Hello,

We equip training workshops for machining apprentices, and need about 60 robotic machine tending cells a year. Each is a guarded station whose six-axis arm loads a CNC machine standing on its right. Many workshops have one machine and one instructor, so it must run unattended for long stretches.

The arm must carry 35 kg, gripping gear included, and reach 1,831 mm to the wrist centre. Our tools fit ISO 9409-1-80-6-M8. It handles our vises, which are 103 mm wide, 170 long and 48 high. They stand on two 20 mm studs 96 mm apart and have a pair of 6 mm coned holes in each side for lifting. It also handles loose blanks of about 100 x 60 x 85 mm. Please store at least 16 vises and 14 blanks. A vise should come back to its place within 0.1 mm, and the machine should wait as little as possible during an exchange.

Apprentices refill the blanks, and mustn't have to step inside to do so. Nobody may get at the moving arm; the guarding will be assessed to ISO 10218-2. The apprentices will also strip the arm down to its gears and rebuild it with normal workshop tools, so we need drawings and spares for everything in it.

Floor space is 1.6 m wide by 2.9 m deep, with the cell's own fencing and its doors shut. With the arm parked it may be 2.5 m high. It should weigh no more than 1,000 kg, and the threshold toward the machine may be at most 1 m above the floor. The supply is 400 V three-phase. Parts come out dripping with coolant and chips, which must not collect around the robot.

We're looking for a middle-priced product: cost matters, but not at the expense of the arm's accuracy.

Regards,
Head of workshop equipment

The designer's answer:

**What the vise does to the arm**

The hand is estimated at 10 kg, which leaves 25 kg for vise and work. The hand holds a vise with its middle 209 mm beside the tool axis, so the load lies about 0.27 m from the wrist centre. That lever settles the wrist. For the large axes the worst case is full horizontal stretch.

I take the upper arm at 38 kg, the elbow at 34, the forearm at 20 and the wrist at 5, all estimates.

**Choices that shape the cell**

| Question | Alternative | Why it loses | Chosen |
|---|---|---|---|
| Where does the arm come from? | Bought, sealed arm | Apprentices can't strip it, and its drawings aren't ours | Own arm round bought motors, reducers and bearings |
| What does it stand on? | Level deck | Coolant and chips lie round the foot | Stainless deck sloping 20° to the front |
| How many grippers? | One | Every exchange takes two trips, and as vises need pins and loose blanks need pads, a mixed batch would stop for a change of fingers | Two, back to back |
| Where do the vises stand? | One level | 18 places at 170 mm need 3.06 m | Three shelves of six |
| Upper arm | Fork with two legs | A second leg and joint, though one leg is stressed to only 25 MPa | One leg, so the elbow comes off sideways |
| Reducers of J1 to J3 | Planetary with 3 arcminutes of play | 0.00087 rad x 1,831 mm = 1.6 mm | Cycloidal |

The slope has a price: J1 is no longer vertical and carries part of the weight.

**Six axes against their loads**

Reach is 75 + 840 + √(890² + 215²) = 1,831 mm.

| Axis | Static need, N m | Axis rating, N m | Motor x ratio, N m before losses |
|---|---|---|---|
| J1 | 560 | 1,100 | 14 x 130 = 1,820 |
| J2 | 1,530 | 1,570 | 14 x 129 = 1,806 |
| J3 | 600 | 700 | 7 x 118.5 = 830 |
| J4 | 95 | 110 | 2 x 61.25 = 122 |
| J5 | 95 | 110 | 2 x 79.3 = 159 |
| J6 | 51 | 60 | 2 x 68 = 136 |

- J2: (38 x 0.42 + 34 x 0.94 + 20 x 1.44 + 5 x 1.76 + 10 x 1.93 + 25 x 2.03) x 9.81 ≈ 1,530 N m.
- J1: the same masses 75 mm further out, times sin 20°.
- J3: (34 x 0.10 + 20 x 0.60 + 5 x 0.92 + 10 x 1.09 + 25 x 1.19) x 9.81 ≈ 600 N m.
- J5: (25 x 0.27 + 10 x 0.17 + 5 x 0.04) x 9.81 ≈ 85 N m, and up to about 95 N m when J6's gearing reacts on the same axis. To the 85 N m J4 adds the forearm, whose middle lies about 50 mm off the roll axis: 20 x 0.05 x 9.81 ≈ 10 N m.
- J6: 25 x 9.81 x 0.209 = 51 N m.

J2 is the tight one. Its reducer has only a few per cent in hand, on estimated masses, and its motor 18 per cent before the gearing's losses, so it isn't shown to hold. Masses and losses must be worked out; if it falls short, it needs a larger motor and reducer.

At J2's peak of 3,900 N m, the upper arm's section at mid-length (about 187 x 64 mm outside, I ≈ 15 x 10⁶ mm⁴) sees about 25 MPa; A356-T6 bears about 60 in fatigue, but the cut-out shoulder end is still to be worked out. Of the four M16 foot screws on a 300 mm square, one sees up to about 3,900 / 0.424 = 9.2 kN in tension, when the arm points over a corner.

**Play in the roll axis**

J4 has plain spur gears. Their last mesh has 0.1 mm of play on a pitch radius of 73.5 mm, which becomes 0.1 / 73.5 x 270 = 0.37 mm at the vise. That alone breaks the 0.1 mm target.

So the last wheel is split. Four die springs, each pressed 4 mm at 36.8 N/mm on a 53 mm radius, turn the loose half against the pinion with 4 x 147 x 0.053 = 31 N m. The solid half carries the full torque. Two weak spots stay: a load of more than 31 N m against the springs still pushes that half across its play, and the first spur stage leaves 0.1 / 45 / 8.17 x 270 = 0.07 mm at the vise. The load on J4 can reach 95 N m, so stronger springs must be worked out.

J5 ends in a lapped hypoid pair of 28 to 1, and J6 in one of 16 to 1 and a lapped bevel pair of 1.5 to 1, all set by shims. Their spur stages lie ahead of that reduction, which shrinks J5's spur play to 0.1 / 17 / 28 x 270 = 0.06 mm at the vise. Each 0.01 mm left in its hypoid mesh adds 0.05 mm, so that play still needs a limit.

**Cables that must twist**

- J1: 170° over 700 mm of free cable is 243°/m.
- J4: 200° over 640 mm is 312°/m.

Both use cable rated for 360°/m. The harness runs up the back of the upper arm and swings behind the elbow in a free loop. Air and sensor lines pass through the hollow roll shaft, then through a conduit that slides as J5 bends.

**Storage, doors and refilling**

Each shelf is 3 mm steel with 45 mm lips. Six loaded vises weigh 150 kg; over a 1.07 m span that gives M = 1,470 x 1.07 / 8 = 197 N m and about 55 MPa in the lips, where S235 yields at 235.

The grid has 8 x 4 windows. Every other column stays empty, because the open fingers reach 137 mm from the blank's middle and the next window's middle is only 138 mm away. That leaves 16 blanks.

The tray is a drawer that comes 700 mm out through the side door, which brings its last column to 440 mm inside the cell. A rear door serves the shelves. Both doors have guard locks that release once the drives are off.

**Pieces and processes at 60 a year**

| Family | Material | Process | What it asks of the shape |
|---|---|---|---|
| Base; turret | Cast iron; ductile iron | Sand casting, milling | Draft, 3 mm stock on machined faces, clamping holes |
| Upper arm, elbow, gear case and nose, drum, forearm, wrist body | Aluminium A356 | Sand casting, milling | Core openings, walls that feed the thick pads |
| Spur gears and shafts | 16MnCr5 | Turning, hobbing, case-hardening, ground seats | Run-out for the hob |
| Motor flange, roll cap, tool plate | Aluminium 6061-T6 | Turning, drilling | Round forms |
| Motor plate, gripper bar, fingers | Aluminium 6061-T6 | Milling | Few set-ups |
| Tool flange; wrist hub, cup rings, bearing cap | 42CrMo4; C45 | Turning | Seats on one axis |
| Frame and doors | S235 tube, 50 and 30 mm square, 3 mm wall | Sawing, welding, powder coating | Packers and slots, as the frame holds 3 mm |
| Panels, trough, shelves, tray | S235 sheet | Laser, folding, powder coating | Square bends |
| Deck, valve tray, union bracket | Stainless 304 | Laser, folding where needed | Flat blanks |
| Scoop liner, motor cover | ABS | Injection moulding | 3 mm walls, draft, one slide each |

Patterns and laser programs suit 60 a year. The two moulds don't pay back quickly; before I order them, printed parts must be priced for the same closed, flowing shapes.

The main bought parts are the motors with brakes and encoders, cycloidal reducers, hypoid and bevel sets, bearings, seals, grippers, valves, glass, slides, locks and feet.

**Building it and taking it apart**

1. Weld and coat the frame, then fit the panels, deck, drawer and shelves. The trough is welded to the front panel before both are coated, and the bushes are pressed into the shelves before these go in.
2. Build the arm aside: base, J1 reducer and turret, J2, upper arm.
3. Build the elbow on the bench. The J4 gears go together in the nose as a group, with a pin holding the split wheel in line; the pin is drawn once both shafts are in mesh.
4. Join the wrist to the forearm, shimming the bevel and hypoid meshes on the way, then bolt the elbow to the upper arm and the forearm to the elbow, and add the hand.
5. Set the arm on its two foot pins, bolt it down, and fit skins, glass and doors.

Motors come out with their pinions on. Their brakes come out too, so J1 to J3 need locking pins that hold the arm first, sized for the static needs above. Where the pins pass from link to link, and what the castings need there, has to be worked out. Before those of J4 to J6 come out, the hand must be off and the forearm's heavy side must hang down. The J6 hypoid wheel has threads for a puller. The shrunk spur wheels need a press.

**Check against the brief**

- 35 kg payload: to be tested. The static sums hold on every axis, but J2 has only a few per cent in hand at full stretch, on estimates.
- Reach 1,831 mm: met.
- ISO 9409-1-80-6-M8: met, with six M8 threads on 80 mm.
- The workshop's vises and blanks: met in size for the blanks, as the pads grip 74 to 154 mm. The pins are 6 mm like the vises' holes, but I assumed these holes' places and 54 mm spacing; the buyer must confirm them.
- Storage: met, 18 vises and 16 blanks.
- Return within 0.1 mm: to be tested. In a plain 20.5 mm hole a 20 mm stud could settle 0.25 mm off, and a loose shelf could slide 0.5 mm either way along its pegs. So four M6 screws clamp each shelf to its pegs, and each place has a round and a slotted bush, both 20.05 mm wide, which leaves 0.05 / 2 = 0.025 mm at the studs and 0.025 x 85 / 48 = 0.04 mm at the vise's ends. A cone leads each stud down to the last 3 mm of its bush. The arm's own share is to be tested, and the test must show that it still gets the studs in.
- Short exchange: missed in part. One visit can take a loose part out and put a vise in. Vise against vise, or blank against blank, takes two trips unless both grippers get the same fingers. So each cell comes with a second pair of both kinds, to change between batches. Two trips remain where a mixed batch brings two of a kind in a row, and for two loaded vises that weigh more than 25 kg together. Whether the machine may wait for these is the buyer's to say.
- Unattended running: not shown. How long the stock lasts depends on machining times I still need, and gear and bearing life has to be worked out.
- Refilling without stepping in: met, but the arm stands still while the door is open.
- ISO 10218-2: missed so far. The machine closes the loading side, but nothing in the cell closes the front: it must get its own fence there, closed up to the machine, with a gate locked like the doors. Its line has to be worked out from the machine's outline and the arm's swing. The top is open: the shoulder stands about 960 mm up, so a stretched arm would rise above the frame, and safety-rated limits in the controller must confine its working zone. With the fence in, the guarding is still to be assessed.
- Stripping with workshop tools: missed so far. The arm's own gears come apart with a press and a puller, but the motors of J1 to J3 can't come out safely without the locking pins. The bought motors and reducers stay closed and are replaced whole; whether that will do I must ask. The arm's drawings and spares list are still to be made.
- Floor space: to be checked with the front fence. So far the cell takes 1,452 x 2,556 mm over knobs, feet and side fence, without the controller's cabinet. The front fence may stand up to 2,900 - 2,556 = 344 mm further out, which is 1,121 + 344 = 1,465 mm ahead of the foot's middle; where it clears the arm's swing has to be worked out. The arm reaches 1,831 mm, so the safety-rated limits must be set to keep it and its load behind that fence too.
- Height: met, 2,225 mm with the arm parked.
- Mass: to be tested on the scales; the estimate is 250 + 10 + 570 = 830 kg without the front fence.
- Threshold: met, 876 mm over its screw heads.
- 400 V three-phase: to be met by a controller in a cabinet of its own, which isn't part of this design. The grippers also need air at 6 bar, which the brief doesn't offer; I have to ask for it.
- Coolant and chips: to be tested. The deck has no gutter, so drips leave over its front edge. A lip carries them 14 mm clear of the front panel into a trough, which falls 21 mm toward the machine and ends in a spout. A hose leads from there to a can or to the machine's tank; the larger chips stay in the trough and are brushed out. Small ones can wash through the spout's open 18 mm bore, so the test must show that the hose doesn't clog.
- Middle price: not costed; quotes and working hours must be totalled before release.

The model that follows doesn't have the front fence, the locking pins and the second pairs of fingers yet. I won't release the cell before all of them are in and the safe limits are set.

design.py (build123d, millimetres) builds the pieces and their assembly, and ends with product, the parts list, where each made piece names the folder of its shop programs. Its other words: bodies: what moves as one, the first standing still; joins: how the copies of a body hold; joints: a tree, each at 0 in the pose drawn; stops: copies that meet at the end of a range; couples: gears, screws, belts and cables; cables: drawn only; order: each copy with the way it comes from, and how far; show: about six seconds of the product at work; yearly: how many are made in a year; spec: the ratings, loads, sizes and flows of such a product; drives: what moves each axis; tools: tool points with their payload. Part 1 of 7:

FILE: design.py
"""Machine tending cell: a six-axis arm (35 kg, 1831 mm) with a double gripper on the sloped deck of a glazed frame."""

import math
from bisect import bisect
from functools import cache
from itertools import accumulate
from typing import NamedTuple

from build123d import *


# ---------------------------------------------------------------- axes

DECK_HEIGHT, DECK_SLOPE = 465, 20
FOOT_AT, FOOT_TURN = (852, 228), 213
SHOULDER_OUT, SHOULDER_UP = 75, 425
ARM_LENGTH, ELBOW_OFFSET, FOREARM_LENGTH, FLANGE_OUT = 840, 215, 890, 90
J1, J2, J3, J4, J5, J6 = -90, 4, -33, 11, -74, 28

# Each link's frame: x forward, y to the arm's left, z up.
CELL = Location()
DECK = Pos(0, 0, DECK_HEIGHT) * Rot(DECK_SLOPE, 0, 0)
BASE = DECK * Pos(*FOOT_AT) * Rot(0, 0, FOOT_TURN)
TURRET = BASE * Rot(0, 0, J1)
ARM = TURRET * Pos(SHOULDER_OUT, 0, SHOULDER_UP) * Rot(0, J2, 0)
ELBOW = ARM * Pos(0, 0, ARM_LENGTH) * Rot(0, -J3 - J2, 0)
GEARBOX = ELBOW * Pos(0, 0, ELBOW_OFFSET)
FOREARM = GEARBOX * Rot(J4, 0, 0)
WRIST = FOREARM * Pos(FOREARM_LENGTH, 0, 0) * Rot(0, -J5, 0)
HAND = WRIST * Pos(FLANGE_OUT, 0, 0) * Rot(J6, 0, 0)

# ---------------------------------------------------------------- standard sizes

PITCH = {3: 0.5, 4: 0.7, 5: 0.8, 6: 1, 8: 1.25, 10: 1.5, 12: 1.75, 14: 1, 16: 2, 20: 2.5}
CLEARANCE = {3: 3.4, 4: 4.5, 5: 5.5, 6: 6.6, 8: 9, 10: 11, 16: 18}
COUNTERBORE = {4: 8, 5: 10, 6: 11, 8: 15, 10: 18}
HEADS = {"ISO4762": {3: (5.5, 3, 2.5), 4: (7, 4, 3), 5: (8.5, 5, 4), 6: (10, 6, 5), 8: (13, 8, 6), 10: (16, 10, 8), 16: (24, 16, 14)},
         "ISO7380": {4: (7.6, 2.2, 2.5), 5: (9.5, 2.75, 3), 6: (10.5, 3.3, 4)}, "DIN464": {5: (20, 11.5, 10)}}  # across, high, key or collar
LEAD_IN, PLAY, WIDE_PLAY = 0.5, 0.04, 0.12  # chamfer on seats; a pilot's clearance, close and wide
GRIP, RING_GRIP, PRESS, LIP_GRIP = 0.01, 0.02, 0.09, 0.3  # interference: in a bearing, round it, of a pressed sleeve, under a seal's lip
SHRINK, CLAMP_GAP, SINK = 0.03, 0.2, 1.5  # interference of a gear that is shrunk on its ground seat; the gap that lets a cap bear on a bearing's ring; a coned mouth
END_FLOAT = 0.3  # behind a ball bearing that slips into a blind seat, so that the housing can't pinch its shaft
EDGE_BREAK = 0.25  # on sheets and sections that are too large for the tumbler: their cut edges are brushed at the bench
DRILL_POINT, BACKLASH, WASHER, SHIM = 140, 0.05, 3, 0.5  # WASHER: on shaft ends; SHIM: peeled or chosen to set a preload or a mesh
WASHERS = {6: (6.4, 18, 1.6), 8: (8.4, 16, 1.6), 10: (10.5, 20, 2), 16: (17, 30, 3)}  # ISO 7089, but for M6 the wide ISO 7093

WAYS = {sign + axis: Vector(*(k * (axis == a) for a in "XYZ")) for axis in "XYZ" for sign, k in (("+", 1), ("-", -1))}
ALONG = {"+X": Rot(0, 90, 0) * Rot(0, 0, 90), "-X": Rot(0, -90, 0) * Rot(0, 0, 90), "+Y": Rot(-90, 0, 0), "-Y": Rot(90, 0, 0), "+Z": Rot(0, 0, 0), "-Z": Rot(180, 0, 0)}

# ---------------------------------------------------------------- modelling aids


def point(axis, u, v, level):
    """A point at level along the axis; u, v are y, z across X, x, z across Y, and x, y across Z."""
    return Vector(*{"X": (level, u, v), "Y": (u, level, v), "Z": (u, v, level)}[axis])


def points(axis, level, places):
    return [point(axis, u, v, level) for u, v in places]


def at(frame, *place):
    return (frame * Pos(*place)).position


def heading(frame, way):
    return at(frame, WAYS.get(way, way)) - frame.position


def facing(frame, way, *place):
    """A frame at that place, whose z points that way."""
    return frame * Pos(*place) * ALONG[way]


def polar(radius, angle, centre=(0, 0)):
    return centre[0] + radius * math.cos(math.radians(angle)), centre[1] + radius * math.sin(math.radians(angle))


def circle_of(across, angles, centre=(0, 0)):
    return [polar(across / 2, a, centre) for a in angles]


def spaced(count, first=0):
    return [first + 360 * k / count for k in range(count)]


def grid(us, vs):
    return [(u, v) for u in us for v in vs]


def corners(u0, u1, v0, v1, radius):
    """The wheels of a rounded rectangle."""
    return [(u1 - radius, v0 + radius, radius), (u1 - radius, v1 - radius, radius), (u0 + radius, v1 - radius, radius), (u0 + radius, v0 + radius, radius)]


def oblong(across, along, corner):
    """The wheels of a rounded rectangle about the origin, or of a slot with round ends."""
    u, v = across / 2 - corner, along / 2 - corner
    return corners(-across / 2, across / 2, -along / 2, along / 2, corner) if min(u, v) > 0 else [(u, v, corner), (-u, -v, corner)]


def belt_arcs(wheels, inset=0):
    """Start, middle and end of each arc of a belt laid anticlockwise round wheels (u, v, radius; negative in a hollow corner)."""
    normals = [math.degrees(math.atan2(b[1] - a[1], b[0] - a[0]) - math.acos((a[2] - b[2]) / math.dist(a[:2], b[:2]))) for a, b in zip(wheels, wheels[1:] + wheels[:1])]
    arcs = []
    for (u, v, r), start, end in zip(wheels, normals[-1:] + normals, normals):
        sweep = (end - start) % 360 - 360 * (r < 0)
        arcs.append([polar(r - inset, start + sweep * k / 2, (u, v)) for k in range(3)])
    return arcs


def outline(axis, wheels, level, inset=0):
    if len(wheels) == 1:
        return Face(Wire.make_circle(wheels[0][2] - inset, Plane(point(axis, *wheels[0][:2], level), z_dir=WAYS["+" + axis])))
    arcs = [points(axis, level, arc) for arc in belt_arcs(wheels, inset)]
    return Face(Wire([e for a, b in zip(arcs, arcs[1:] + arcs[:1]) for e in (Edge.make_three_point_arc(*a), Edge.make_line(a[2], b[0]))]))


def drafted(axis, wheels, levels, mode=Mode.ADD):
    """Lofts an outline through levels (place along the axis, inset)."""
    loft([outline(axis, wheels, *level) for level in levels], ruled=True, mode=mode)


def prism(axis, wheels, start, end, mode=Mode.ADD):
    extrude(outline(axis, wheels, start), end - start, dir=WAYS["+" + axis], mode=mode)


def polygon(axis, places, level):
    return Face(Wire.make_polygon(points(axis, level, places)))


def profile(axis, places, start, end, mode=Mode.ADD):
    extrude(polygon(axis, places, start), end - start, dir=WAYS["+" + axis], mode=mode)


def block(xs, ys, zs, mode=Mode.ADD):
    with Locations((xs[0], ys[0], zs[0])):
        Box(xs[1] - xs[0], ys[1] - ys[0], zs[1] - zs[0], align=Align.MIN, mode=mode)


def rods(axis, places, d, start, end, mode=Mode.ADD):
    with Locations(*[Pos(p) * ALONG["+" + axis] for p in points(axis, (start + end) / 2, places)]):
        Cylinder(d / 2, abs(end - start), mode=mode)


def round_bar(d, start, end, mode=Mode.ADD):
    rods("Z", [(0, 0)], d, start, end, mode)


def spun(section, axis="Z", centre=(0, 0), mode=Mode.ADD):
    """Revolves a section of (radius, level) points."""
    face = Face(Wire.make_polygon([point(axis, centre[0] + r, centre[1], level) for r, level in section]))
    revolve(face, Axis(point(axis, *centre, 0), WAYS["+" + axis]), mode=mode)


def ring(bore, outside, start, end, mode=Mode.ADD):
    spun([(bore / 2, start), (outside / 2, start), (outside / 2, end), (bore / 2, end)], mode=mode)


def octagon(half_u, half_v, diagonal):
    """A rectangle whose corners are cut off at diagonal from its middle."""
    u, v = diagonal * math.sqrt(2) - half_v, diagonal * math.sqrt(2) - half_u
    return [(half_u, -v), (half_u, v), (u, half_v), (-u, half_v), (-half_u, v), (-half_u, -v), (-u, -half_v), (u, -half_v)]


def hexagon(flats, centre=(0, 0)):
    return circle_of(flats / math.cos(math.pi / 6), spaced(6), centre)


def section(x, z0, z1, half, power, slope):
    """A full-cornered oval across X, z0 to z1 high and half wide to each side, which leans in from y = 0 by slope."""
    z, high, edges = (z0 + z1) / 2, (z1 - z0) / 2, []
    for wide in (half, -half):
        lean, turns = slope * half, [k * math.pi / 400 for k in range(401)]
        rise = [abs(math.sin(t)) ** (2 / power) if 0 < k < 400 else 0 for k, t in enumerate(turns)]
        fine = [Vector(x, wide * r, z + (high - lean * r) * math.copysign(abs(math.cos(t)) ** (2 / power), math.cos(t))) for t, r in zip(turns, rise)]
        run = [0, *accumulate((b - a).length for a, b in zip(fine, fine[1:]))]
        spots = [(bisect(run, s := run[-1] * k / 12) - 1, s) for k in range(1, 12)]
        through = [fine[0], *(fine[i] + (fine[i + 1] - fine[i]) * ((s - run[i]) / (run[i + 1] - run[i])) for i, s in spots), fine[-1]]
        ways = [Vector(0, way * wide, -lean).normalized() * (run[-1] / 12) for way in (1, -1)]
        edges.append(Edge.make_spline(through, ways, parameters=list(range(13)), scale=False))
    return Face(Wire(edges))


def flowing(rows, inset=0, up=0, mode=Mode.ADD):
    """A smooth body along X through rows (x, bottom, top, half width, fullness)."""
    loft([section(x, z0 + inset + up, z1 - inset + up, half - inset, power, 0.035) for x, z0, z1, half, power in rows], mode=mode)


class Cut(NamedTuple):
    """A machined feature, cut from the side way, from its mouths down to depth. face, pocket and seat (a fit, with a lead-in) are round, and open already
    within core; strip (across, along) and recess (across, along, corner) are oblong; spot is flat-bottomed; drill, sink (with a coned mouth), tap and ream are holes;
    mouth chamfers the edge of a hole that is there."""
    kind: str
    way: str
    mouths: list
    size: float | tuple
    depth: float
    core: float = 0


def cut(kind, way, size, top, bottom, places=((0, 0),), core=0):
    return Cut(kind, way, points(way[1], top, places), size, abs(top - bottom), core)


def broken(way, size, level, places):
    """The chamfer on holes that lie open to the hand."""
    return Cut("mouth", way, points(way[1], level, places), size, LEAD_IN)


def pilot_hole(feature):
    """Diameter and depth of the drill that opens a hole."""
    if feature.kind == "tap":
        return round(feature.size - PITCH[feature.size] + 0.01, 1), feature.depth + 2 * PITCH[feature.size]
    return (round(feature.size - (0.2 if feature.size < 13 else 0.5), 1), feature.depth + 1) if feature.kind == "ream" else (feature.size, feature.depth)


def cutter(feature):
    """What a feature takes away, with its mouth at the origin and its way along +z."""
    kind, _, _, size, depth, _ = feature
    if kind == "strip":
        return Solid.make_box(*size, depth, Plane((-size[0] / 2, -size[1] / 2, -depth)))
    if kind == "recess":
        return Solid.extrude(outline("Z", oblong(*size), 0), (0, 0, -depth))
    r = size / 2
    if kind == "mouth":
        return Solid.revolve(polygon("Y", [(r + depth + 1, 1), (r - 1, 1), (r - 1, -1 - depth)], 0), 360, Axis.Z)
    mouth = {"seat": LEAD_IN, "sink": SINK}.get(kind)
    side = [(r + mouth, 0), (r, -mouth)] if mouth else [(r, 0)]
    floor = [(r, -depth), (0, -depth)]
    if kind in ("drill", "tap", "ream"):
        d, deep = pilot_hole(feature)
        floor = [(r, -depth), *([(d / 2, -depth), (d / 2, -deep)] if kind != "drill" else []), (0, -deep - d / 2 / math.tan(math.radians(DRILL_POINT / 2)))]
    return Solid.revolve(polygon("Y", [(0, 0), *side, *floor], 0), 360, Axis.Z)


def machine(cuts):
    for feature in cuts:
        tool = cutter(feature)
        add([Pos(mouth) * ALONG[feature.way] * tool for mouth in feature.mouths], mode=Mode.SUBTRACT)


def shifted(cuts, by):
    return [feature._replace(mouths=[mouth + Vector(by) for mouth in feature.mouths]) for feature in cuts]


class Screws(NamedTuple):
    """A set of screws in a link's frame: their heads bear at seats and look toward way; grip is what they clamp."""
    frame: Location
    size: int
    length: int
    way: str
    seats: list
    grip: float
    head: str = "ISO4762"


def screws(frame, size, length, way, level, places, grip, head="ISO4762"):
    return Screws(frame, size, length, way, points(way[1], level, places), grip, head)


def passing(s, sunk=0, spot=0):
    """Clearance holes for the screws, with a counterbore or spot face from sunk above their seats."""
    seat = [Cut("spot", s.way, [p + WAYS[s.way] * sunk for p in s.seats], spot or COUNTERBORE[s.size], sunk)] if sunk else []
    return [*seat, Cut("drill", s.way, s.seats, CLEARANCE[s.size], s.grip + 4)]


def under_washers(s):
    """The same screws, as the piece under their washers sees them."""
    thick = WASHERS[s.size][2]
    return s._replace(seats=[p - WAYS[s.way] * thick for p in s.seats], grip=s.grip - thick)


def threaded(s, through=0):
    """Tapped holes for the screws: blind, or through a wall of that thickness."""
    depth = (through or s.length - s.grip) + 2 * PITCH[s.size] + 0.5 * bool(through)
    return [Cut("tap", s.way, mouths_of(s), s.size, depth)]


def mouths_of(s):
    """Where the screws leave what they clamp."""
    return [p - WAYS[s.way] * s.grip for p in s.seats]


def grease_plug(frame, way, level, place):
    return screws(frame, 6, 8, way, level, [place], 0)


def grease_way(plug, wall, sunk=3, bore=4):
    """The plug's spot face and thread, and the passage through the wall to the gears."""
    passage = [Cut("drill", plug.way, plug.seats, bore, wall + 2)] * (wall > 20)
    return [*passing(plug, sunk)[:-1], *threaded(plug, 0 if passage else wall), *passage]


class Turned(NamedTuple):
    """A turned shape along z from start: steps (diameter, up to z) outside and inside."""
    start: float
    outside: list
    inside: list = []


def contour(steps, start, hollow=False):
    """(radius, z) along the outside or the bore, with a lead-in on each edge that stands out."""
    line, way = [], 1 if hollow else -1
    for k, (d, end) in enumerate(steps):
        r, begin = d / 2, steps[k - 1][1] if k else start
        before, after = [min(LEAD_IN, way * (steps[i][0] - d) / 4) if 0 <= i < len(steps) else LEAD_IN for i in (k - 1, k + 1)]
        line += [(r + way * before, begin), (r, begin + before)] if before > 0 else [(r, begin)]
        line += [(r, end - after), (r + way * after, end)] if after > 0 else [(r, end)]
    return line


def turn(shape):
    bore = contour(shape.inside, shape.start, True) if shape.inside else [(0, shape.start), (0, shape.outside[-1][1])]
    spun(contour(shape.outside, shape.start) + bore[::-1])


class Gear(NamedTuple):
    """Involute spur teeth at 20 degrees from z = start to end; one tooth lies on +x."""
    module: float
    teeth: int
    shift: float
    start: float
    end: float

    @property
    def tip(self):
        return round(self.module * (self.teeth + 2 + 2 * self.shift), 2)


def centres(a, b):
    return a.module * (a.teeth + b.teeth) / 2


def meshing(gear, toward):
    """Turns a gear so that a gap faces the tooth of its mate, which lies at the angle toward."""
    return Rot(0, 0, toward + 180 / gear.teeth)


def hob(gear):
    m, count, pressure = gear.module, gear.teeth, math.radians(20)
    pitch = m * count / 2
    base, root, tip = pitch * math.cos(pressure), pitch + m * (gear.shift - 1.25), gear.tip / 2 + 0.1

    def involute(r):
        angle = math.acos(min(base / r, 1))
        return math.tan(angle) - angle

    def half_gap(r):
        return math.degrees((m * (math.pi / 2 - 2 * gear.shift * math.tan(pressure)) + BACKLASH) / 2 / pitch - involute(pitch) + involute(r))

    low = max(base, root)
    left, right = [points("Z", gear.start - 0.2, [polar(r, 180 / count + side * half_gap(r)) for r in (root, low, (low + tip) / 2, tip)]) for side in (1, -1)]
    beyond = point("Z", *polar(tip + m, 180 / count), gear.start - 0.2)
    lines = [(left[0], right[0]), (left[3], beyond), (beyond, right[3]), *([left[:2], right[:2]] if low > root else [])]
    gap = Face(Wire([*(Edge.make_line(*ends) for ends in lines), Edge.make_three_point_arc(*left[1:]), Edge.make_three_point_arc(*right[1:])]))
    with PolarLocations(0, count):
        add(Solid.extrude(gap, (0, 0, gear.end - gear.start + 0.4)), mode=Mode.SUBTRACT)


class Keyway(NamedTuple):
    """A hub's keyway on +x, to DIN 6885: its width, and how far it reaches from the axis."""
    width: float
    reach: float


def broach(keyway, start, end):
    block((0, keyway.reach), (-keyway.width / 2, keyway.width / 2), (start - 1, end + 1), Mode.SUBTRACT)


class Sheet(NamedTuple):
    """Sheet metal on z = 0: its flat's corners or wheels, anticlockwise; holes (x, y, d), and slots, which add their play each way in x and y; windows (x0, x1, y0, y1, corner);
    flanges (edge, straight length, 1 up or -1 down, holes and slots (along the edge, from the bend's end, d)), bent square at one thickness."""
    thickness: float
    edge: list
    holes: list = []
    windows: list = []
    flanges: list = []


def rectangle(u0, u1, v0, v1):
    return [(u0, v0), (u1, v0), (u1, v1), (u0, v1)]


def holes_at(places, d, play=()):
    return [(u, v, d, *play) for u, v in places]


def wheels_of(u, v, d, *play):
    """The wheel of a hole, or the two of a slot."""
    return [(u + side * play[0], v + side * play[1], d / 2) for side in (1, -1)] if play else [(u, v, d / 2)]


def fold(sheet):
    t = sheet.thickness
    (prism if len(sheet.edge[0]) == 3 else profile)("Z", sheet.edge, 0, t)
    if sheet.holes:
        extrude([outline("Z", wheels_of(*hole), -1) for hole in sheet.holes], t + 2, dir=WAYS["+Z"], mode=Mode.SUBTRACT)
    for window in sheet.windows:
        prism("Z", corners(*window), -1, t + 1, Mode.SUBTRACT)
    for k, length, way, holes in sheet.flanges:
        a, b = Vector(*sheet.edge[k]), Vector(*sheet.edge[(k + 1) % len(sheet.edge)])
        span, mid = (b - a).length, t / 2 + way * 1.5 * t
        root = Plane(a, x_dir=(b - a).normalized(), z_dir=(0, 0, 1))
        wall = Face(Wire.make_polygon([(0, 0, 0), (span, 0, 0), (span, 0, t), (0, 0, t)]))
        knee = Solid.revolve(wall, 90, Axis((0, 0, mid), (-way, 0, 0)))
        leg = Solid.make_box(span, t, length, Plane((0, -2 * t, min(mid, mid + way * length))))
        bores = [Solid.extrude(outline("Y", wheels_of(along, mid + way * out, *size), -3 * t), (0, 3 * t, 0)) for along, out, *size in holes]
        add([root.location * knee, root.location * (leg.cut(*bores) if bores else leg)])


def break_rims(sheet, thickness):
    """Breaks the edges where a sheet's cut faces, which are as narrow as it is thick, meet its two sides."""
    rims = sheet.faces().filter_by(lambda face: 2 * face.area < thickness * sum(edge.length for edge in face.edges()))
    sides = set((sheet.faces() - rims).edges())
    chamfer([edge for edge in rims.edges() if edge in sides], EDGE_BREAK)


def break_ends(bar, axis=Axis.Z):
    """Breaks the edges of a section's two sawn ends."""
    first_end, *_, last_end = bar.faces().sort_by(axis)
    chamfer(first_end.edges() + last_end.edges(), EDGE_BREAK)


# ---------------------------------------------------------------- standard parts


@cache
def make_screw(head, size, length):
    across, high, key = HEADS[head][size]
    crown = [(across / 2, high * 0.9), (across / 2 - high * 0.1, high)] if head == "ISO4762" else [(across / 2, high * 0.15), (across * 0.4, high * 0.6), (across * 0.22, high)]
    with BuildPart() as screw:
        spun([(0, -length), (size / 2 - 0.4, -length), (size / 2, 0.4 - length), (size / 2, 0), (across / 2, 0), *crown, (0, high)])
        profile("Z", hexagon(key), high * 0.45, high + 1, Mode.SUBTRACT)
    return screw.part


@cache
def make_thumb_screw(size, length):
    across, high, collar = HEADS["DIN464"][size]
    with BuildPart() as screw:
        turn(Turned(-length, [(size, 0), (collar, high - 4), (across, high)]))
    return screw.part


def fitted(*sets):
    return [s.frame * Pos(seat) * ALONG[s.way] * make_screw(s.head, s.size, s.length) for s in sets for seat in s.seats]


@cache
def make_ring(bore, outside, width):
    """A washer, or a bearing inside a bought unit."""
    with BuildPart() as part:
        ring(bore, outside, 0, width)
    return part.part


def washers(s):
    return [s.frame * Pos(seat) * ALONG[s.way] * make_ring(*WASHERS[s.size]) for seat in under_washers(s).seats]


RIVET_NUTS = {4: (6, 8.8), 5: (7, 9.8), 6: (9, 11.5)}  # hole, and length when set


@cache
def make_rivet_nut(size, wall):
    """With a small countersunk head; drawn as set, its collar folded against the back of the wall."""
    (hole, length), neck = RIVET_NUTS[size], -wall - 1.6
    with BuildPart() as nut:
        spun([(size / 2, -length), (hole / 2 - 0.05, -length), (hole / 2 - 0.05, neck), (hole * 0.67, -wall - 1), (hole * 0.67, -wall), (hole / 2, -wall), (hole / 2, -LEAD_IN), (hole / 2 + LEAD_IN, 0),
              (size / 2 + 0.2, 0), (size / 2 + 0.2, neck), (size / 2, neck)])
    return nut.part


@cache
def make_pin(d, length):
    with BuildPart() as pin:
        turn(Turned(0, [(d, length)]))
    return pin.part


DOWEL = (6, 16)


def pin_pair(frame, places, level):
    """The frames of a dowel and its diamond pin, which stand on that level along the frame's z."""
    (u0, v0), (u1, v1) = places
    return [frame * Pos(*p, level) * Rot(0, 0, math.degrees(math.atan2(v1 - v0, u1 - u0))) for p in places]


def dowel_holes(way, level, places):
    return cut("ream", way, DOWEL[0], level, level - DOWEL[1] / 2 - 1, places)


@cache
def make_diamond_pin(d, length):
    """The second pin of a pair: its free half is relieved along x, toward the first."""
    with BuildPart() as pin:
        turn(Turned(0, [(d + 2 * GRIP, length / 2), (d - GRIP, length)]))
        for side in (1, -1):
            profile("Z", [(side * d * u, d * v) for u, v in ((0.4, 0), (0.1, 0.6), (1, 0), (0.1, -0.6))], length / 2, length, Mode.SUBTRACT)
    return pin.part


@cache
def make_key(width, high, length):
    """A parallel key, DIN 6885 A, along z; it stands on x = 0."""
    with BuildPart() as key:
        prism("X", [(0, side * (length - width) / 2, width / 2) for side in (1, -1)], 0, high)
    return key.part


@cache
def make_o_ring(bore, cord):
    with BuildPart() as o_ring:
        Torus((bore + cord) / 2, cord / 2)
    return o_ring.part


@cache
def make_lip_seal(bore, outside, width):
    """Its open side, which faces the grease, is z = 0."""
    r, R, wall = bore / 2 - LIP_GRIP, outside / 2, min(1.5, (outside - bore) / 6)
    with BuildPart() as seal:
        spun([(R, 0), (R, width), (r + wall, width), (r, width * 0.3), (r + wall, width * 0.15), (r + 2 * wall, width - wall), (R - wall, width - wall), (R - wall, 0)])
    return seal.part


def race(bore, outside, width, inner):
    """The section of one ring of a sealed rolling bearing; the rolling elements count to the outer ring."""
    mid, way = (bore + outside) / 4, -1 if inner else 1
    edge, shield, roller = (bore if inner else outside) / 2, mid + way * (outside - bore) / 12, min(width / 4, (outside - bore) / 8)
    gap = mid + way * 0.03
    return [(edge - way * 0.5, 0), (shield, 0), (shield, 0.4), (gap, 0.4), (gap, width / 2 - roller), (gap - roller, width / 2), (gap, width / 2 + roller),
            (gap, width - 0.4), (shield, width - 0.4), (shield, width), (edge - way * 0.5, width), (edge, width - 0.5), (edge, 0.5)]


@cache
def make_inner_ring(bore, outside, width):
    with BuildPart() as part:
        spun(race(bore, outside, width, True))
    return part.part


@cache
def make_outer_ring(bore, outside, width):
    with BuildPart() as part:
        spun(race(bore, outside, width, False))
    return part.part


class Taper(NamedTuple):
    """A tapered roller bearing to ISO 355: its cone's back face is z = 0, and its cup's back face is z = width."""
    bore: float
    outside: float
    width: float
    cone: float
    cup: float

    def raceway(self, z):
        """The radius of the cup's raceway."""
        return self.outside / 2 - (self.outside - self.bore) / 12 - (z - self.width + self.cup) * math.tan(math.radians(14))


@cache
def make_cone(t):
    """The inner ring with its rollers and cage."""
    bore, rib, mouth = t.bore / 2, (t.bore + t.outside) / 4, t.width - t.cup
    with BuildPart() as cone:
        spun([(bore, 0.5), (bore + 0.5, 0), (rib, 0), (rib, 1), (t.raceway(mouth) - 0.6, 1), (t.raceway(mouth) - 0.03, mouth), (t.raceway(t.cone - 1) - 0.03, t.cone - 1),
              (rib - 2.5, t.cone - 1), (rib - 2.5, t.cone), (bore, t.cone)])
    return cone.part


@cache
def make_cup(t):
    r, mouth = t.outside / 2, t.width - t.cup
    with BuildPart() as cup:
        spun([(t.raceway(mouth), mouth), (r - 0.3, mouth), (r, mouth + 0.3), (r, t.width - 0.5), (r - 0.5, t.width), (t.raceway(t.width), t.width)])
    return cup.part


# ---------------------------------------------------------------- servo motors: the flange's face is z = 0, the shaft points to -z


class Motor(NamedTuple):
    flange: float  # IEC square flange
    plate: float
    pilot: float
    pilot_high: float
    bolt_circle: float
    bolt: int
    length: float  # without the cap
    cap: float
    shaft: float
    shaft_out: float
    rotor: float
    bearings: tuple  # front and rear: bore, outside, width
    brake: float


MAIN_MOTOR = Motor(130, 14, 110, 5, 145, 8, 205, 35, 24, 44, 70, ((30, 62, 16), (20, 47, 14)), 40)
ELBOW_MOTOR = MAIN_MOTOR._replace(length=160, shaft_out=30)
WRIST_MOTOR = Motor(60, 8, 50, 3, 70, 5, 118, 22, 10, 27, 32, ((15, 32, 9), (10, 26, 8)), 24)
CAP_SCREW_CIRCLES = (0.9, 0.76)  # the sunk screws in the cap's brim and at the foot of its crown, as shares of the flange
MOTOR_KEY, MOTOR_KEYWAY, MOTOR_KEY_AT = (8, 7, 20), Keyway(8, 15.3), -18
MOTOR_PINION = Gear(1, 12, 0.4, -27, -15)  # cut on the wrist motor's shaft
CORD, CORD_SQUEEZE = 2, 0.5  # O-rings in the faces of motors and reducers


def motor_bolts(m, centre=(0, 0), turned=0):
    return circle_of(m.bolt_circle, spaced(4, 45 + turned), centre)


def rear_bearing_at(m):
    return m.length - m.brake - m.bearings[1][2]


def stack_of(m):
    """Where the laminations begin and end."""
    end_turns = m.flange / 14
    return m.bearings[0][2] + end_turns + 2, rear_bearing_at(m) - end_turns - 2


def plug_of(m):
    """The elbow and the mouth of the power plug, in the motor's coordinates."""
    x, z, way = (m.flange * 0.64, m.length - m.flange * 0.34, -1) if m.flange > 100 else (m.flange * 0.6, m.length - 42, 1)
    return Vector(x, 0, z), Vector(x, 0, z + way * m.flange * 0.28)


def encoder_plug_of(m):
    return m.flange * 0.56, 0, m.length + m.cap * 0.62


@cache
def make_motor_housing(m):
    half, waist, (front, rear) = m.flange / 2, m.bolt_circle / 2 - HEADS["ISO4762"][m.bolt][0] * 0.7, m.bearings
    first, last = stack_of(m)
    with BuildPart() as housing:
        profile("Z", octagon(half, half, m.bolt_circle / 2 + m.bolt * (1.4 if m.bolt > 5 else 0.7)), 0, m.plate)
        profile("Z", octagon(half - 1, half - 1, waist - 1), m.plate, m.length)
        for start, end in ((m.plate, first + 8), (first + 10, last + 8), (last + 10, m.length)):
            profile("Z", octagon(half, half, waist), start, end)
        turn(Turned(-m.pilot_high, [(m.pilot - PLAY, 1)]))
        (x, _, z), mouth = plug_of(m)
        block((half - 1, half + m.flange * 0.04), (-m.flange * 0.14, m.flange * 0.14), (z - m.flange * 0.14, z + m.flange * 0.14))
        rods("X", [(0, z)], m.flange * 0.22, half, x + m.flange * 0.09)
        rods("Z", [(x, 0)], m.flange * 0.16, z, mouth.Z)
        rods("Z", motor_bolts(m), CLEARANCE[m.bolt], -1, m.plate, Mode.SUBTRACT)
        ring(m.pilot + 1, m.pilot + 1 + 2.7 * CORD, 0, CORD - CORD_SQUEEZE, Mode.SUBTRACT)
        room = m.flange * 0.86
        for d, start, end in ((front[0] + 1, -m.pilot_high, 0), (front[1], 0, front[2]), (room, front[2], rear_bearing_at(m)), (rear[1], rear_bearing_at(m), m.length - m.brake),
                              (room - 6, m.length - m.brake, m.length - 4), (rear[0] + 1, m.length - 4, m.length)):
            round_bar(d, start, end, Mode.SUBTRACT)
    return housing.part


@cache
def make_motor_stator(m):
    (first, last), room = stack_of(m), m.flange * 0.86
    with BuildPart() as stator:
        ring(m.rotor + 1.5, room, first, last)
        ring(m.rotor + 5, room - 5, first - m.flange / 14, last + m.flange / 14)
        rods("Z", circle_of((m.rotor + room) / 2, spaced(12)), m.flange / 30, 0, m.length, Mode.SUBTRACT)
    return stator.part


@cache
def make_motor_rotor(m):
    (first, last), (front, rear) = stack_of(m), m.bearings
    keyed = m.flange > 100
    shaft = [(m.shaft - GRIP, -m.pilot_high - 1)] if keyed else [(MOTOR_PINION.tip, MOTOR_PINION.end), (m.shaft, -m.pilot_high + 1)]
    with BuildPart() as rotor:
        turn(Turned(-m.shaft_out, [*shaft, (front[0] - PLAY, front[2] + 0.05), (front[0] + 5, first), (m.rotor, last), (rear[0] + 5, rear_bearing_at(m) - 0.05), (rear[0] - PLAY, m.length + m.cap / 2)]))
        if keyed:
            add(Pos(m.shaft / 2 - 4, 0, MOTOR_KEY_AT) * make_key(*MOTOR_KEY))
            round_bar(8, -m.shaft_out, 20 - m.shaft_out, Mode.SUBTRACT)
        else:
            hob(MOTOR_PINION)
    return rotor.part


def motor_bearing(place, m, rear):
    return place * Pos(0, 0, rear_bearing_at(m) * rear) * make_ring(*m.bearings[rear])


@cache
def make_motor_brake(m):
    """Coil, armature and friction disc of the spring-applied brake."""
    start, bore, outside = m.length - m.brake, m.bearings[1][0] + 0.4, m.flange * 0.86 - 8
    with BuildPart() as brake:
        ring(bore + 6, outside, start, start + m.brake * 0.5)
        ring(bore, outside - 10, start + m.brake * 0.5, start + m.brake * 0.65)
        ring(bore + 6, outside, start + m.brake * 0.65, m.length - 5)
    return brake.part


@cache
def make_motor_encoder(m):
    """The absolute pulse coder, with its board on top."""
    with BuildPart() as encoder:
        round_bar(m.flange * 0.4, m.length, m.length + m.cap * 0.6)
        round_bar(m.flange * 0.44, m.length + m.cap * 0.6, m.length + m.cap * 0.6 + 1.6)
        round_bar(m.bearings[1][0] + 0.4, m.length, m.length + m.cap / 2 + 0.5, Mode.SUBTRACT)
    return encoder.part


@cache
def make_motor_cap(m):
    half, brim = m.flange / 2, m.length + m.cap * 0.3
    with BuildPart() as cap:
        loft([polygon("Z", octagon(half * k, half * k, half * k * 0.98), z) for k, z in ((1, m.length), (0.99, brim - 2), (0.94, brim))], ruled=True)
        loft([polygon("Z", octagon(half * k * 0.86, half * k, half * k * 0.98), z) for k, z in ((0.82, brim), (0.69, m.length + m.cap - 2), (0.64, m.length + m.cap))], ruled=True)
        for circle in CAP_SCREW_CIRCLES:
            rods("Z", circle_of(m.flange * circle, spaced(4, 67.5)), m.flange / 20, brim - 3, m.length + m.cap, Mode.SUBTRACT)
        rods("Z", grid((-half * 0.42, half * 0.42), (-half * 0.56, half * 0.56)), m.flange / 14, brim + m.cap * 0.4, m.length + m.cap, Mode.SUBTRACT)
        round_bar(m.flange * 0.48, m.length, m.length + m.cap - 3, Mode.SUBTRACT)
    return cap.part


@cache
def make_encoder_plug(m):
    x, _, z = encoder_plug_of(m)
    with BuildPart() as plug:
        block((m.flange * 0.34, m.flange * 0.45), (-9, 9), (m.length + m.cap * 0.3, z + 8))
        rods("X", [(0, z)], 14, m.flange * 0.4, x)
        add(make_motor_cap(m), mode=Mode.SUBTRACT)
    return plug.part


# ---------------------------------------------------------------- cycloidal reducers: the carrier's face is z = 0, the motor lies toward +z
# Their sun and planet wheels are drawn as pitch cylinders


class Reducer(NamedTuple):
    flange: float
    body: float
    case_circle: float
    carrier: float
    carrier_circle: float
    carrier_bolt: int
    pins: int
    pin: float
    throw: float
    crank_circle: float
    sun: int  # teeth
    planet: int
    bore: float

    @property
    def ratio(self):
        return 1 + self.pins * self.planet / self.sun

    @property
    def sun_across(self):
        return self.crank_circle * self.sun / (self.sun + self.planet)


WAIST_REDUCER = Reducer(250, 204, 228, 176, 150, 10, 48, 5, 1.2, 128, 48, 35, 64)
SHOULDER_REDUCER = Reducer(244, 204, 224, 176, 150, 10, 40, 6, 1.4, 110, 15, 48, 0)
ELBOW_REDUCER = Reducer(182, 148, 165, 124, 96, 8, 40, 4.5, 1, 80, 16, 47, 0)
CASE_START, CASE_FLANGE, CASE_FACE, CASE_SPIGOT = 5, 44, 62, 5
MAIN_BEARINGS_AT, MAIN_BEARING_WIDE, DISCS_AT, DISC_THICK, PLANETS = (11, 42), 10, (21.3, 31.7), 10, (63, 71)
CARRIER_ANGLES, CARRIER_THREAD = [pillar + a for pillar in spaced(3, 60) for a in (-36, -12, 12, 36)], 18
JOURNAL, ECCENTRIC, PILLAR = 14, 22, 24
CASE_ANGLES, CASE_SINK = spaced(16, 11), {8: 9, 6: 7}
WAIST_TOP_ANGLES, WAIST_UNDER_ANGLES = [26, 42, 58, 74, 90, 184, 194, 204, 214, 224], [245, 265, 285, 305, 325, 345]
SUN_FLANGE, SUN_TOP, SUN_JOURNAL, SUN_BOLTS = (100, 73, 81), 117, 70, circle_of(87, spaced(8))
SUN_NOSE, CARRIER_O_RING = PLANETS[0] - 1, 72


def main_bearing_of(r):
    return r.body - 38, r.body - 14, MAIN_BEARING_WIDE


def pin_radius_of(r):
    return r.body / 2 - (14 if r.body > 200 else 11)


@cache
def make_reducer_case(r):
    _, seat, _ = main_bearing_of(r)
    track = MAIN_BEARINGS_AT[0] + MAIN_BEARING_WIDE, MAIN_BEARINGS_AT[1]
    bolt = 6 if r is ELBOW_REDUCER else 8
    sunk = circle_of(r.case_circle, WAIST_UNDER_ANGLES if r.bore else CASE_ANGLES)
    with BuildPart() as case:
        turn(Turned(CASE_START, [(r.body, CASE_FLANGE), (r.flange, CASE_FACE), (r.body - PLAY, CASE_FACE + CASE_SPIGOT)],
                    [(seat, track[0]), (2 * pin_radius_of(r), track[1]), (seat, CASE_FACE - 2), (r.body - 6, CASE_FACE + CASE_SPIGOT)]))
        rods("Z", circle_of(2 * pin_radius_of(r), spaced(r.pins)), r.pin, *track)
        ring(r.body, r.body + 2.7 * CORD, CASE_FACE - CORD + CORD_SQUEEZE, CASE_FACE, Mode.SUBTRACT)
        rods("Z", sunk, CLEARANCE[bolt], CASE_FLANGE, CASE_FACE, Mode.SUBTRACT)
        rods("Z", sunk, COUNTERBORE[bolt] - 0.5, CASE_FLANGE, CASE_FLANGE + CASE_SINK[bolt], Mode.SUBTRACT)
        if r.bore:
            rods("Z", circle_of(r.case_circle, WAIST_TOP_ANGLES), 10, CASE_FLANGE, CASE_FACE, Mode.SUBTRACT)
    return case.part


@cache
def make_reducer_carrier(r):
    seat, _, _ = main_bearing_of(r)
    lip = MAIN_BEARINGS_AT[1] + MAIN_BEARING_WIDE
    with BuildPart() as carrier:
        turn(Turned(0, [(r.carrier - PLAY, MAIN_BEARINGS_AT[0]), (seat, DISCS_AT[0] - 0.1)]))
        turn(Turned(DISCS_AT[1] + DISC_THICK + 0.1, [(seat, lip), (seat + 6, CASE_FACE - 1)]))
        rods("Z", circle_of(r.crank_circle, spaced(3, 60)), PILLAR, DISCS_AT[0] - 1, lip)
        rods("Z", circle_of(r.crank_circle, spaced(3)), JOURNAL + PLAY, 6, CASE_FACE, Mode.SUBTRACT)
        rods("Z", circle_of(r.carrier_circle, CARRIER_ANGLES), r.carrier_bolt, 0, CARRIER_THREAD, Mode.SUBTRACT)
        if r.bore:
            round_bar(r.bore, 0, CASE_FACE, Mode.SUBTRACT)
            ring(CARRIER_O_RING, CARRIER_O_RING + 2.7 * CORD, 0, CORD - CORD_SQUEEZE, Mode.SUBTRACT)
        round_bar(SUN_JOURNAL + PLAY if r.bore else r.sun_across + 1, lip - 2, CASE_FACE, Mode.SUBTRACT)
    return carrier.part


@cache
def make_reducer_crank(r):
    """Two eccentrics half a turn apart, and the planet wheel."""
    with BuildPart() as crank:
        round_bar(JOURNAL, 6.05, PLANETS[0])
        for start, side in zip(DISCS_AT, (1, -1)):
            rods("Z", [(side * r.throw, 0)], ECCENTRIC, start, start + DISC_THICK)
        round_bar(r.crank_circle - r.sun_across - 0.4, *PLANETS)
    return crank.part


@cache
def make_reducer_disc(r, side):
    """A cycloidal disc with one lobe less than the case has pins; side: which eccentric it rides on."""
    R, n, start = pin_radius_of(r), r.pins, DISCS_AT[side < 0]

    def rim(t):
        path = Vector(R * math.cos(t) - side * r.throw * math.cos(n * t), R * math.sin(t) - side * r.throw * math.sin(n * t), start)
        normal = Vector(R * math.cos(t) - side * r.throw * n * math.cos(n * t), R * math.sin(t) - side * r.throw * n * math.sin(n * t))
        return path - normal.normalized() * (r.pin / 2 + 0.12)

    lobes = [Edge.make_spline([rim(2 * math.pi * (k + i / 12) / (n - 1)) for i in range(13)]) for k in range(n - 1)]
    with BuildPart() as disc:
        extrude(Face(Wire(lobes)), DISC_THICK, dir=(0, 0, 1))
        rods("Z", circle_of(r.crank_circle, spaced(3)), ECCENTRIC + 0.06, 0, CASE_FACE, Mode.SUBTRACT)
        rods("Z", circle_of(r.crank_circle, spaced(3, 60)), PILLAR + 2 * r.throw + 1, 0, CASE_FACE, Mode.SUBTRACT)
        round_bar(r.bore + 8 if r.bore else 30, 0, CASE_FACE, Mode.SUBTRACT)
    return disc.part


@cache
def make_input_gear(r, motor_face, m):
    """The sun wheel, which a screw draws onto the keyed shaft of a motor with its flange at motor_face; it stands clear of the carrier."""
    hub = motor_face - m.pilot_high - 1
    with BuildPart() as gear:
        turn(Turned(SUN_NOSE, [(r.sun_across, PLANETS[1] + 1), (38, hub)]))
        round_bar(CLEARANCE[8], SUN_NOSE, hub, Mode.SUBTRACT)
        round_bar(m.shaft, motor_face - m.shaft_out - 1, hub, Mode.SUBTRACT)
        broach(MOTOR_KEYWAY, motor_face - m.shaft_out + 1, hub)
    return gear.part


def draw_screw(case, motor_face, m):
    return screws(case, 8, 30, "-Z", SUN_NOSE, [(0, 0)], motor_face - m.shaft_out - SUN_NOSE)


def make_sun_tube():
    across, start, end = SUN_FLANGE
    with BuildPart() as sun:
        turn(Turned(MAIN_BEARINGS_AT[1] + MAIN_BEARING_WIDE - 1.95, [(SUN_JOURNAL, PLANETS[0] - 1), (WAIST_REDUCER.sun_across, start), (across, end), (74 - PLAY, SUN_TOP - 10), (SUN_JOURNAL + GRIP, SUN_TOP)], [(WAIST_REDUCER.bore, SUN_TOP)]))
        rods("Z", SUN_BOLTS, 5, start, end, Mode.SUBTRACT)
    return sun.part


class Stage(NamedTuple):
    """A reducer as built in: the frames of its carrier and case, and the angle from the one to the other."""
    reducer: Reducer
    carrier: Location
    angle: float

    @property
    def case(self):
        return self.carrier * Rot(0, 0, self.angle)

    @property
    def cranks(self):
        return [self.carrier * Pos(*p) * Rot(0, 0, self.reducer.pins * self.angle) for p in circle_of(self.reducer.crank_circle, spaced(3))]

    def disc(self, side):
        return self.carrier * Pos(*polar(side * self.reducer.throw, self.reducer.pins * self.angle))

    def rings(self, make):
        return [self.carrier * Pos(0, 0, z) * make(*main_bearing_of(self.reducer)) for z in MAIN_BEARINGS_AT]

    def seal(self):
        return facing(self.carrier, "-Z", 0, 0, CASE_START + 5) * make_lip_seal(self.reducer.carrier, main_bearing_of(self.reducer)[1], 5)

    def o_ring(self):
        return self.carrier * Pos(0, 0, CASE_FACE - CORD / 2 + CORD_SQUEEZE / 2) * make_o_ring(self.reducer.body, CORD)


def motor_o_ring(place, m):
    return place * Pos(0, 0, (CORD - CORD_SQUEEZE) / 2) * make_o_ring(m.pilot + 1, CORD)


# ---------------------------------------------------------------- base and J1

STOCK = 3  # left on castings where they are machined
FOOT, FOOT_THICK, FOOT_BOLTS = 343, 20, grid((-150, 150), (-150, 150))
FOOT_PINS = [(x, y - math.copysign(31, y)) for x, y in FOOT_BOLTS]  # clamping holes
FOOT_DOWEL, FOOT_DOWELS, FOOT_DOWEL_UP = (12, 30), [(119, -150), (-119, 150)], 13.5  # they locate the foot on the robot plate
BASE_SEAT, BASE_WEB, BASE_TOP = 163, 143, 208
BASE_PINS = circle_of(96, spaced(4, 45))  # clamping holes
BOX_FACE, BOX_HALF, BOX_TOP, BOX_WAY = -270, 80, 142, (-62, 62, 14, 123)
WAIST_STOP, STOP_AT, STOP_SEAT = (32, 22, 20), (-166, 0), 156  # across, high, stud; it stands low, so that the arm passes over it when it leans back
TUBE_SEAT = 62
WAIST = Stage(WAIST_REDUCER, BASE * Pos(0, 0, BASE_SEAT), J1)
PLATE_THICK, PLATE_BOLTS = 4, grid((-70, 70), (20, 72, 124))
CONNECTOR_UP = 100  # a little low, so that the arm passes over it when it leans back
CONNECTOR_BOLTS = grid((-51.5, 51.5), (CONNECTOR_UP - 16, CONNECTOR_UP + 16))  # heavy-duty connector, size 16 B
BATTERY_UP, BATTERY_BOLTS, BATTERY_LEAD = 45, [(-54, 45), (54, 45)], (-44, 45)
BOARD, BOARD_HOLES, BOARD_PLUGS, BOARD_UP, STANDOFF = (80, 44, 1.6), grid((-35, 35), (-17, 17)), (-24, 24), 45, 10
PLATE_PLACE = BASE * Pos(BOX_FACE - PLATE_THICK, 0, 0) * ALONG["+X"]
BOARD_PLACE = PLATE_PLACE * Pos(0, BOARD_UP, PLATE_THICK + STANDOFF)
BASE_CLAMP, BASE_CLAMP_BOLTS, CLAMP_STANDOFF = (116, 36, 16), grid((-51.5, 51.5), (0,)), 50  # wide, high, thick
BASE_CLAMP_PLACE = PLATE_PLACE * Pos(0, CONNECTOR_UP, PLATE_THICK + CLAMP_STANDOFF)

FOOT_SCREWS = screws(BASE, 16, 45, "+Z", FOOT_THICK + 3, FOOT_BOLTS, FOOT_THICK + 4.5)
WAIST_CARRIER_SCREWS = screws(BASE, 10, 35, "-Z", BASE_WEB - 1, circle_of(WAIST_REDUCER.carrier_circle, CARRIER_ANGLES), BASE_SEAT - BASE_WEB + 1)
PLATE_SCREWS = screws(BASE, 5, 12, "-X", BOX_FACE - PLATE_THICK, PLATE_BOLTS, PLATE_THICK)
CONNECTOR_SCREWS = screws(BASE, 4, 8, "-X", BOX_FACE - PLATE_THICK - 4, CONNECTOR_BOLTS, 4)
BATTERY_SCREWS = screws(BASE, 4, 8, "-X", BOX_FACE - PLATE_THICK - 4, BATTERY_BOLTS, 4)
BOARD_SCREWS = screws(BOARD_PLACE, 3, 6, "+Z", BOARD[2], BOARD_HOLES, BOARD[2])
BASE_CLAMP_SCREWS = screws(BASE_CLAMP_PLACE, 5, 25, "+Z", BASE_CLAMP[2], BASE_CLAMP_BOLTS, BASE_CLAMP[2])
EARTH_SCREW = screws(BASE, 6, 10, "-Z", BASE_WEB - 2, [(-100, 0)], 1)

BASE_CUTS = [
    cut("strip", "-Z", (480, 360), -2 * STOCK, 0, [(-50, 0)]),
    *passing(WAIST_CARRIER_SCREWS, 4, 20), cut("drill", "-Z", CLEARANCE[16], 0, FOOT_THICK + 8, FOOT_BOLTS), cut("ream", "-Z", FOOT_DOWEL[0], 0, FOOT_DOWEL_UP + 1, FOOT_DOWELS),
    cut("pocket", "+Z", WAIST_REDUCER.body + 8, BASE_SEAT + 7, BASE_SEAT + STOCK, core=54),
    cut("seat", "+Z", WAIST_REDUCER.carrier, BASE_SEAT + STOCK, BASE_SEAT, core=54),
    cut("seat", "+Z", TUBE_SEAT, BASE_SEAT, BASE_WEB - 4, core=54),
    cut("spot", "+Z", 32, FOOT_THICK + 12, FOOT_THICK, FOOT_BOLTS),
    cut("spot", "+Z", WAIST_STOP[0] + 2, STOP_SEAT + 4, STOP_SEAT, [STOP_AT]),
    cut("tap", "+Z", WAIST_STOP[2], STOP_SEAT, BOX_WAY[3] - 6, [STOP_AT]),
    cut("strip", "-X", (180, 180), BOX_FACE - 9, BOX_FACE, [(0, BOX_TOP / 2)]),
    *threaded(PLATE_SCREWS), cut("spot", "-Z", 20, BASE_WEB - 5, BASE_WEB - 1, [(-100, 0)]), *threaded(EARTH_SCREW),
]
BASE_JIG = [cut("drill", "+Z", 9, FOOT_THICK + 8, -STOCK - 1, FOOT_PINS), cut("drill", "-Z", 8, BASE_WEB - 2, BASE_SEAT + 6, BASE_PINS)]

@cache
def base_outside():
    half = FOOT / 2
    with BuildPart() as base:
        drafted("Z", corners(-half, half, -half, half, 22), [(-STOCK, 0), (FOOT_THICK - 1, 0.8), (FOOT_THICK + 1.5, 3)])
        spun([(0, 10), (167, 10), (166, FOOT_THICK + 4), (162, FOOT_THICK + 10), (146, 170), (144.5, 180), (143, BASE_TOP - 3), (140, BASE_TOP), (0, BASE_TOP)])
        for angle in spaced(4, 45):
            drafted("Z", [(*polar(130, angle), 22), (*polar(172, angle), 16)], [(12, 0), (FOOT_THICK + 14, 3), (FOOT_THICK + 18, 7)])
        for angle in (0, 90, 270):
            drafted("Z", [(*polar(146, angle), 19)], [(12, 0), (150, 7), (158, 12)])
        drafted("Z", corners(BOX_FACE - 5.5, -100, -BOX_HALF - 2, BOX_HALF + 2, 8), [(-STOCK, 0), (BOX_TOP - 4, 3.2), (BOX_TOP, 6.5)])
        drafted("Z", [(*STOP_AT, 24), (-140, 0, 25)], [(BOX_TOP - 10, 0), (STOP_SEAT, 1), (STOP_SEAT + 2, 3)])
    return base.part


@cache
def base_room():
    with BuildPart() as room:
        spun([(0, -30), (155, -30), (156, -STOCK), (152, 30), (140, BASE_WEB - 10), (130, BASE_WEB - 1.5), (27, BASE_WEB - 1.5), (27, BASE_SEAT + 5), (104, BASE_SEAT + 5), (108, BASE_SEAT + 1),
              (128, BASE_SEAT + 1), (133, BASE_SEAT + 8), (134, BASE_TOP), (132, BASE_TOP + 25), (0, BASE_TOP + 25)])
        prism("X", corners(*BOX_WAY, 12), BOX_FACE - 20, -100)
    return room.part


def make_base():
    with BuildPart() as base:
        add(base_outside())
        add(base_room(), mode=Mode.SUBTRACT)
        machine(BASE_JIG + BASE_CUTS)
    return base.part


CABLE_TUBE = Turned(BASE_WEB + 2, [(TUBE_SEAT + PRESS, BASE_SEAT), (63.5, BASE_SEAT + 4), (60, 296)], [(54, 296)])


def make_cable_tube():
    with BuildPart() as tube:
        turn(CABLE_TUBE)
    return tube.part


# The harness and the power and encoder leads of J1 and J2 pass loose through the tube, and lie untwisted at the middle of J1's range. From the base clamp to their clamps
# on the turret each has over 700 of free length, the leads in a loop round the base: under 245 degrees a metre, in cable that is rated for 360
WAIST_WAYS = [((0, 0), 26), ((10, 17), 10), ((19.5, 0), 10), ((-3, 20), 6), ((-12, 16), 6)]  # place in the tube, and diameter
BASE_WAYS, BASE_LOOPS, BASE_LOOP_UP, EARTH_WAY = (14, -19, -7, -29, -36), (112, 100, 122, 130), 60, ((34, 10), 4)  # their places across the base clamp; the radii of the leads' loops
TUBE_LINER = (51, 61, 16, 5)  # bore, across the rim, sunk, rim


def make_base_clamp():
    """Holds the cables behind the connector; its layers are drawn as one"""
    wide, high, thick = BASE_CLAMP
    with BuildPart() as clamp:
        prism("Z", oblong(wide, high, 4), 0, thick)
        for place, d in (*(((u, 0), d) for u, (_, d) in zip(BASE_WAYS, WAIST_WAYS)), EARTH_WAY):
            rods("Z", [place], d, 0, thick, Mode.SUBTRACT)
        rods("Z", BASE_CLAMP_BOLTS, CLEARANCE[5], 0, thick, Mode.SUBTRACT)
    return clamp.part


@cache
def make_tube_liner():
    """A bell mouth that keeps the cables off the tube's rim, which is z = 0."""
    (bore, across, sunk, rim), seat = TUBE_LINER, (CABLE_TUBE.inside[0][0] + PRESS) / 2
    with BuildPart() as liner:
        spun([(bore / 2, -sunk), (seat - LEAD_IN, -sunk), (seat, 1 - sunk), (seat, 0), (across / 2, 0), (across / 2, rim), (bore / 2 + 4, rim), (bore / 2 + 1, rim - 2), (bore / 2, 0)])
    return liner.part


PLATE_MIDDLE, HOOD_OUT, HOOD_GLAND = 72, 76, (32, 24)  # the gland: across, long
CONNECTOR_PLATE = Sheet(PLATE_THICK, [(u, v + PLATE_MIDDLE) for u, v in octagon(BOX_HALF - 2, 64, 96)], [*holes_at(PLATE_BOLTS, CLEARANCE[5]), (*BATTERY_LEAD, 6)],
                        [(-41, 41, CONNECTOR_UP - 17.5, CONNECTOR_UP + 17.5, 3)])
CONNECTOR_PLATE_CUTS = [cut("tap", "+Z", 4, PLATE_THICK, -2, CONNECTOR_BOLTS + BATTERY_BOLTS), cut("tap", "+Z", 3, PLATE_THICK, -2, [(u, v + BOARD_UP) for u, v in BOARD_HOLES]),
                        cut("tap", "+Z", 5, PLATE_THICK, -2, [(u, v + CONNECTOR_UP) for u, v in BASE_CLAMP_BOLTS])]


def make_connector_plate():
    with BuildPart() as plate:
        fold(CONNECTOR_PLATE)
        machine(CONNECTOR_PLATE_CUTS)
    return plate.part


def make_base_connector():
    """Bulkhead housing and inserts; the plate's outer face is z = 0."""
    with BuildPart() as connector:
        prism("Z", corners(-57, 57, CONNECTOR_UP - 21.5, CONNECTOR_UP + 21.5, 4), -4, 0)
        prism("Z", corners(-46, 46, CONNECTOR_UP - 20, CONNECTOR_UP + 20, 5), -28, -4)
        prism("Z", corners(-39, 39, CONNECTOR_UP - 16, CONNECTOR_UP + 16, 3), 0, 16)
        rods("X", [(CONNECTOR_UP, -20)], 8, -51, 51)
        rods("Z", CONNECTOR_BOLTS, CLEARANCE[4], -4, 0, Mode.SUBTRACT)
    return connector.part


def make_connector_hood():
    """It is low, and its side entry looks at the cell's back wall, so that it can be drawn off beside the side wall."""
    with BuildPart() as hood:
        drafted("Z", corners(-47, 47, CONNECTOR_UP - 21.5, CONNECTOR_UP + 21.5, 6), [(-HOOD_OUT, 3), (4 - HOOD_OUT, 1), (-28, 0)])
        rods("X", [(CONNECTOR_UP, 19 - HOOD_OUT)], HOOD_GLAND[0], -44 - HOOD_GLAND[1], -44)
    return hood.part


def make_battery_box():
    with BuildPart() as box:
        prism("Z", corners(-60, 60, BATTERY_UP - 12, BATTERY_UP + 12, 5), -4, 0)
        prism("Z", corners(-48, 48, BATTERY_UP - 29, BATTERY_UP + 27, 8), -62, -4)
        rods("Z", BATTERY_BOLTS, CLEARANCE[4], -4, 0, Mode.SUBTRACT)
    return box.part


def make_earth_lug():
    """Its seat is z = 0, and its barrel lies along -x."""
    with BuildPart() as lug:
        ring(6.4, 12, -1, 0)
        profile("Y", [(-5, 0), (-5, -1), (-8, -1), (-13, -5), (-13, -3), (-8.5, 0)], -2.5, 2.5)
        rods("X", [(0, -5)], 6, -22, -12)
    return lug.part


def make_standoff(size, flats, high):
    with BuildPart() as standoff:
        profile("Z", hexagon(flats), 0, high)
        round_bar(size, -PLATE_THICK, 0)
        round_bar(size, high - 2 * size, high, Mode.SUBTRACT)
    return standoff.part


def make_backup_board():
    with BuildPart() as board:
        block((-BOARD[0] / 2, BOARD[0] / 2), (-BOARD[1] / 2, BOARD[1] / 2), (0, BOARD[2]))
        rods("Z", BOARD_HOLES, 3.2, 0, BOARD[2], Mode.SUBTRACT)
    return board.part


@cache
def make_buffer(d, high, stud):
    """A steel stop bolt in a rubber sleeve, which seats on its shoulder, with a socket for the key."""
    with BuildPart() as buffer:
        spun([(0, -1.5 * stud), (stud / 2, -1.5 * stud), (stud / 2, 0), (d / 2, 0), (d / 2, high - d / 12), (d * 5 / 12, high), (0, high)])
        profile("Z", hexagon(d * 0.35), high - 10, high, Mode.SUBTRACT)
    return buffer.part


# ---------------------------------------------------------------- turret and J2

TURRET_SEAT, FLOOR_UNDER, FLOOR_DISH, FLOOR_TOP, WAIST_MOTOR_FACE = BASE_SEAT + CASE_FACE, 262, 278, 288, 295
CENTRE_GEAR, WAIST_GEAR = Gear(1.5, 112, 0, 0, 18), Gear(1.5, 31, 0, 0, 20)
WAIST_MOTOR_ANGLE, WAIST_MOTOR_TURN = 136, 56
WAIST_MOTOR_AT = polar(centres(CENTRE_GEAR, WAIST_GEAR), WAIST_MOTOR_ANGLE)
SUN_BEARING, TUBE_SEAL = (70, 90, 10), (60, 80, 8)
SUN_SEAT_FLOOR = BASE_SEAT + SUN_TOP + END_FLOAT
HOUSING_FACE, ARM_FACE, ARM_BACK = -107, -127, -191  # along y, at shoulder and elbow alike
CARRIER_FACE = HOUSING_FACE - CASE_FACE
SHOULDER_AT, SHOULDER_RADIUS, SHOULDER_MOTOR_FACE, MOTOR_FLANGE_THICK, SHOULDER_BORE = (SHOULDER_OUT, SHOULDER_UP), 125, -45, 14, 160
SHOULDER = Stage(SHOULDER_REDUCER, ARM * Pos(0, CARRIER_FACE, 0) * ALONG["+Y"], -J2)
FLOOR = [(120, -106, 15), (141, -97, -6), (192, -76, 15), (190, 10, 17), (60, 20, 128), (102, 130, 20), (0, 0, 171), (-88, 143, 25), (-170, 25, 25), (-174, -96, 16), (-60, -105, 16)]
FLOOR_HOLES, TOP_PAD, TOP_PAD_Y, TOP_PAD_HOLES = [(-168, y) for y in (25, -5, -35, -65)], 553, -72, {8: (100,), 5: (30, 52)}  # thread: places along x
FLANGE_BOLTS, FLANGE_SEAT = circle_of(184, spaced(12, 15)), SHOULDER_MOTOR_FACE - MOTOR_FLANGE_THICK  # the grease passage comes down between the top two

WAIST_MOTOR = TURRET * Pos(*WAIST_MOTOR_AT, WAIST_MOTOR_FACE)
SHOULDER_MOTOR = TURRET * Pos(SHOULDER_OUT, SHOULDER_MOTOR_FACE, SHOULDER_UP) * ALONG["+Y"]
MAIN_MOTORS = [WAIST_MOTOR * Rot(0, 0, WAIST_MOTOR_TURN), SHOULDER_MOTOR * Rot(0, 0, 135)]
MAIN_ROTORS = [WAIST_MOTOR * meshing(WAIST_GEAR, WAIST_MOTOR_ANGLE + 180), SHOULDER_MOTOR]
SUN = TURRET * Pos(0, 0, BASE_SEAT) * Rot(0, 0, WAIST_MOTOR_ANGLE)
PINION_DOWN, PINION_RECESS = 52, 7.5
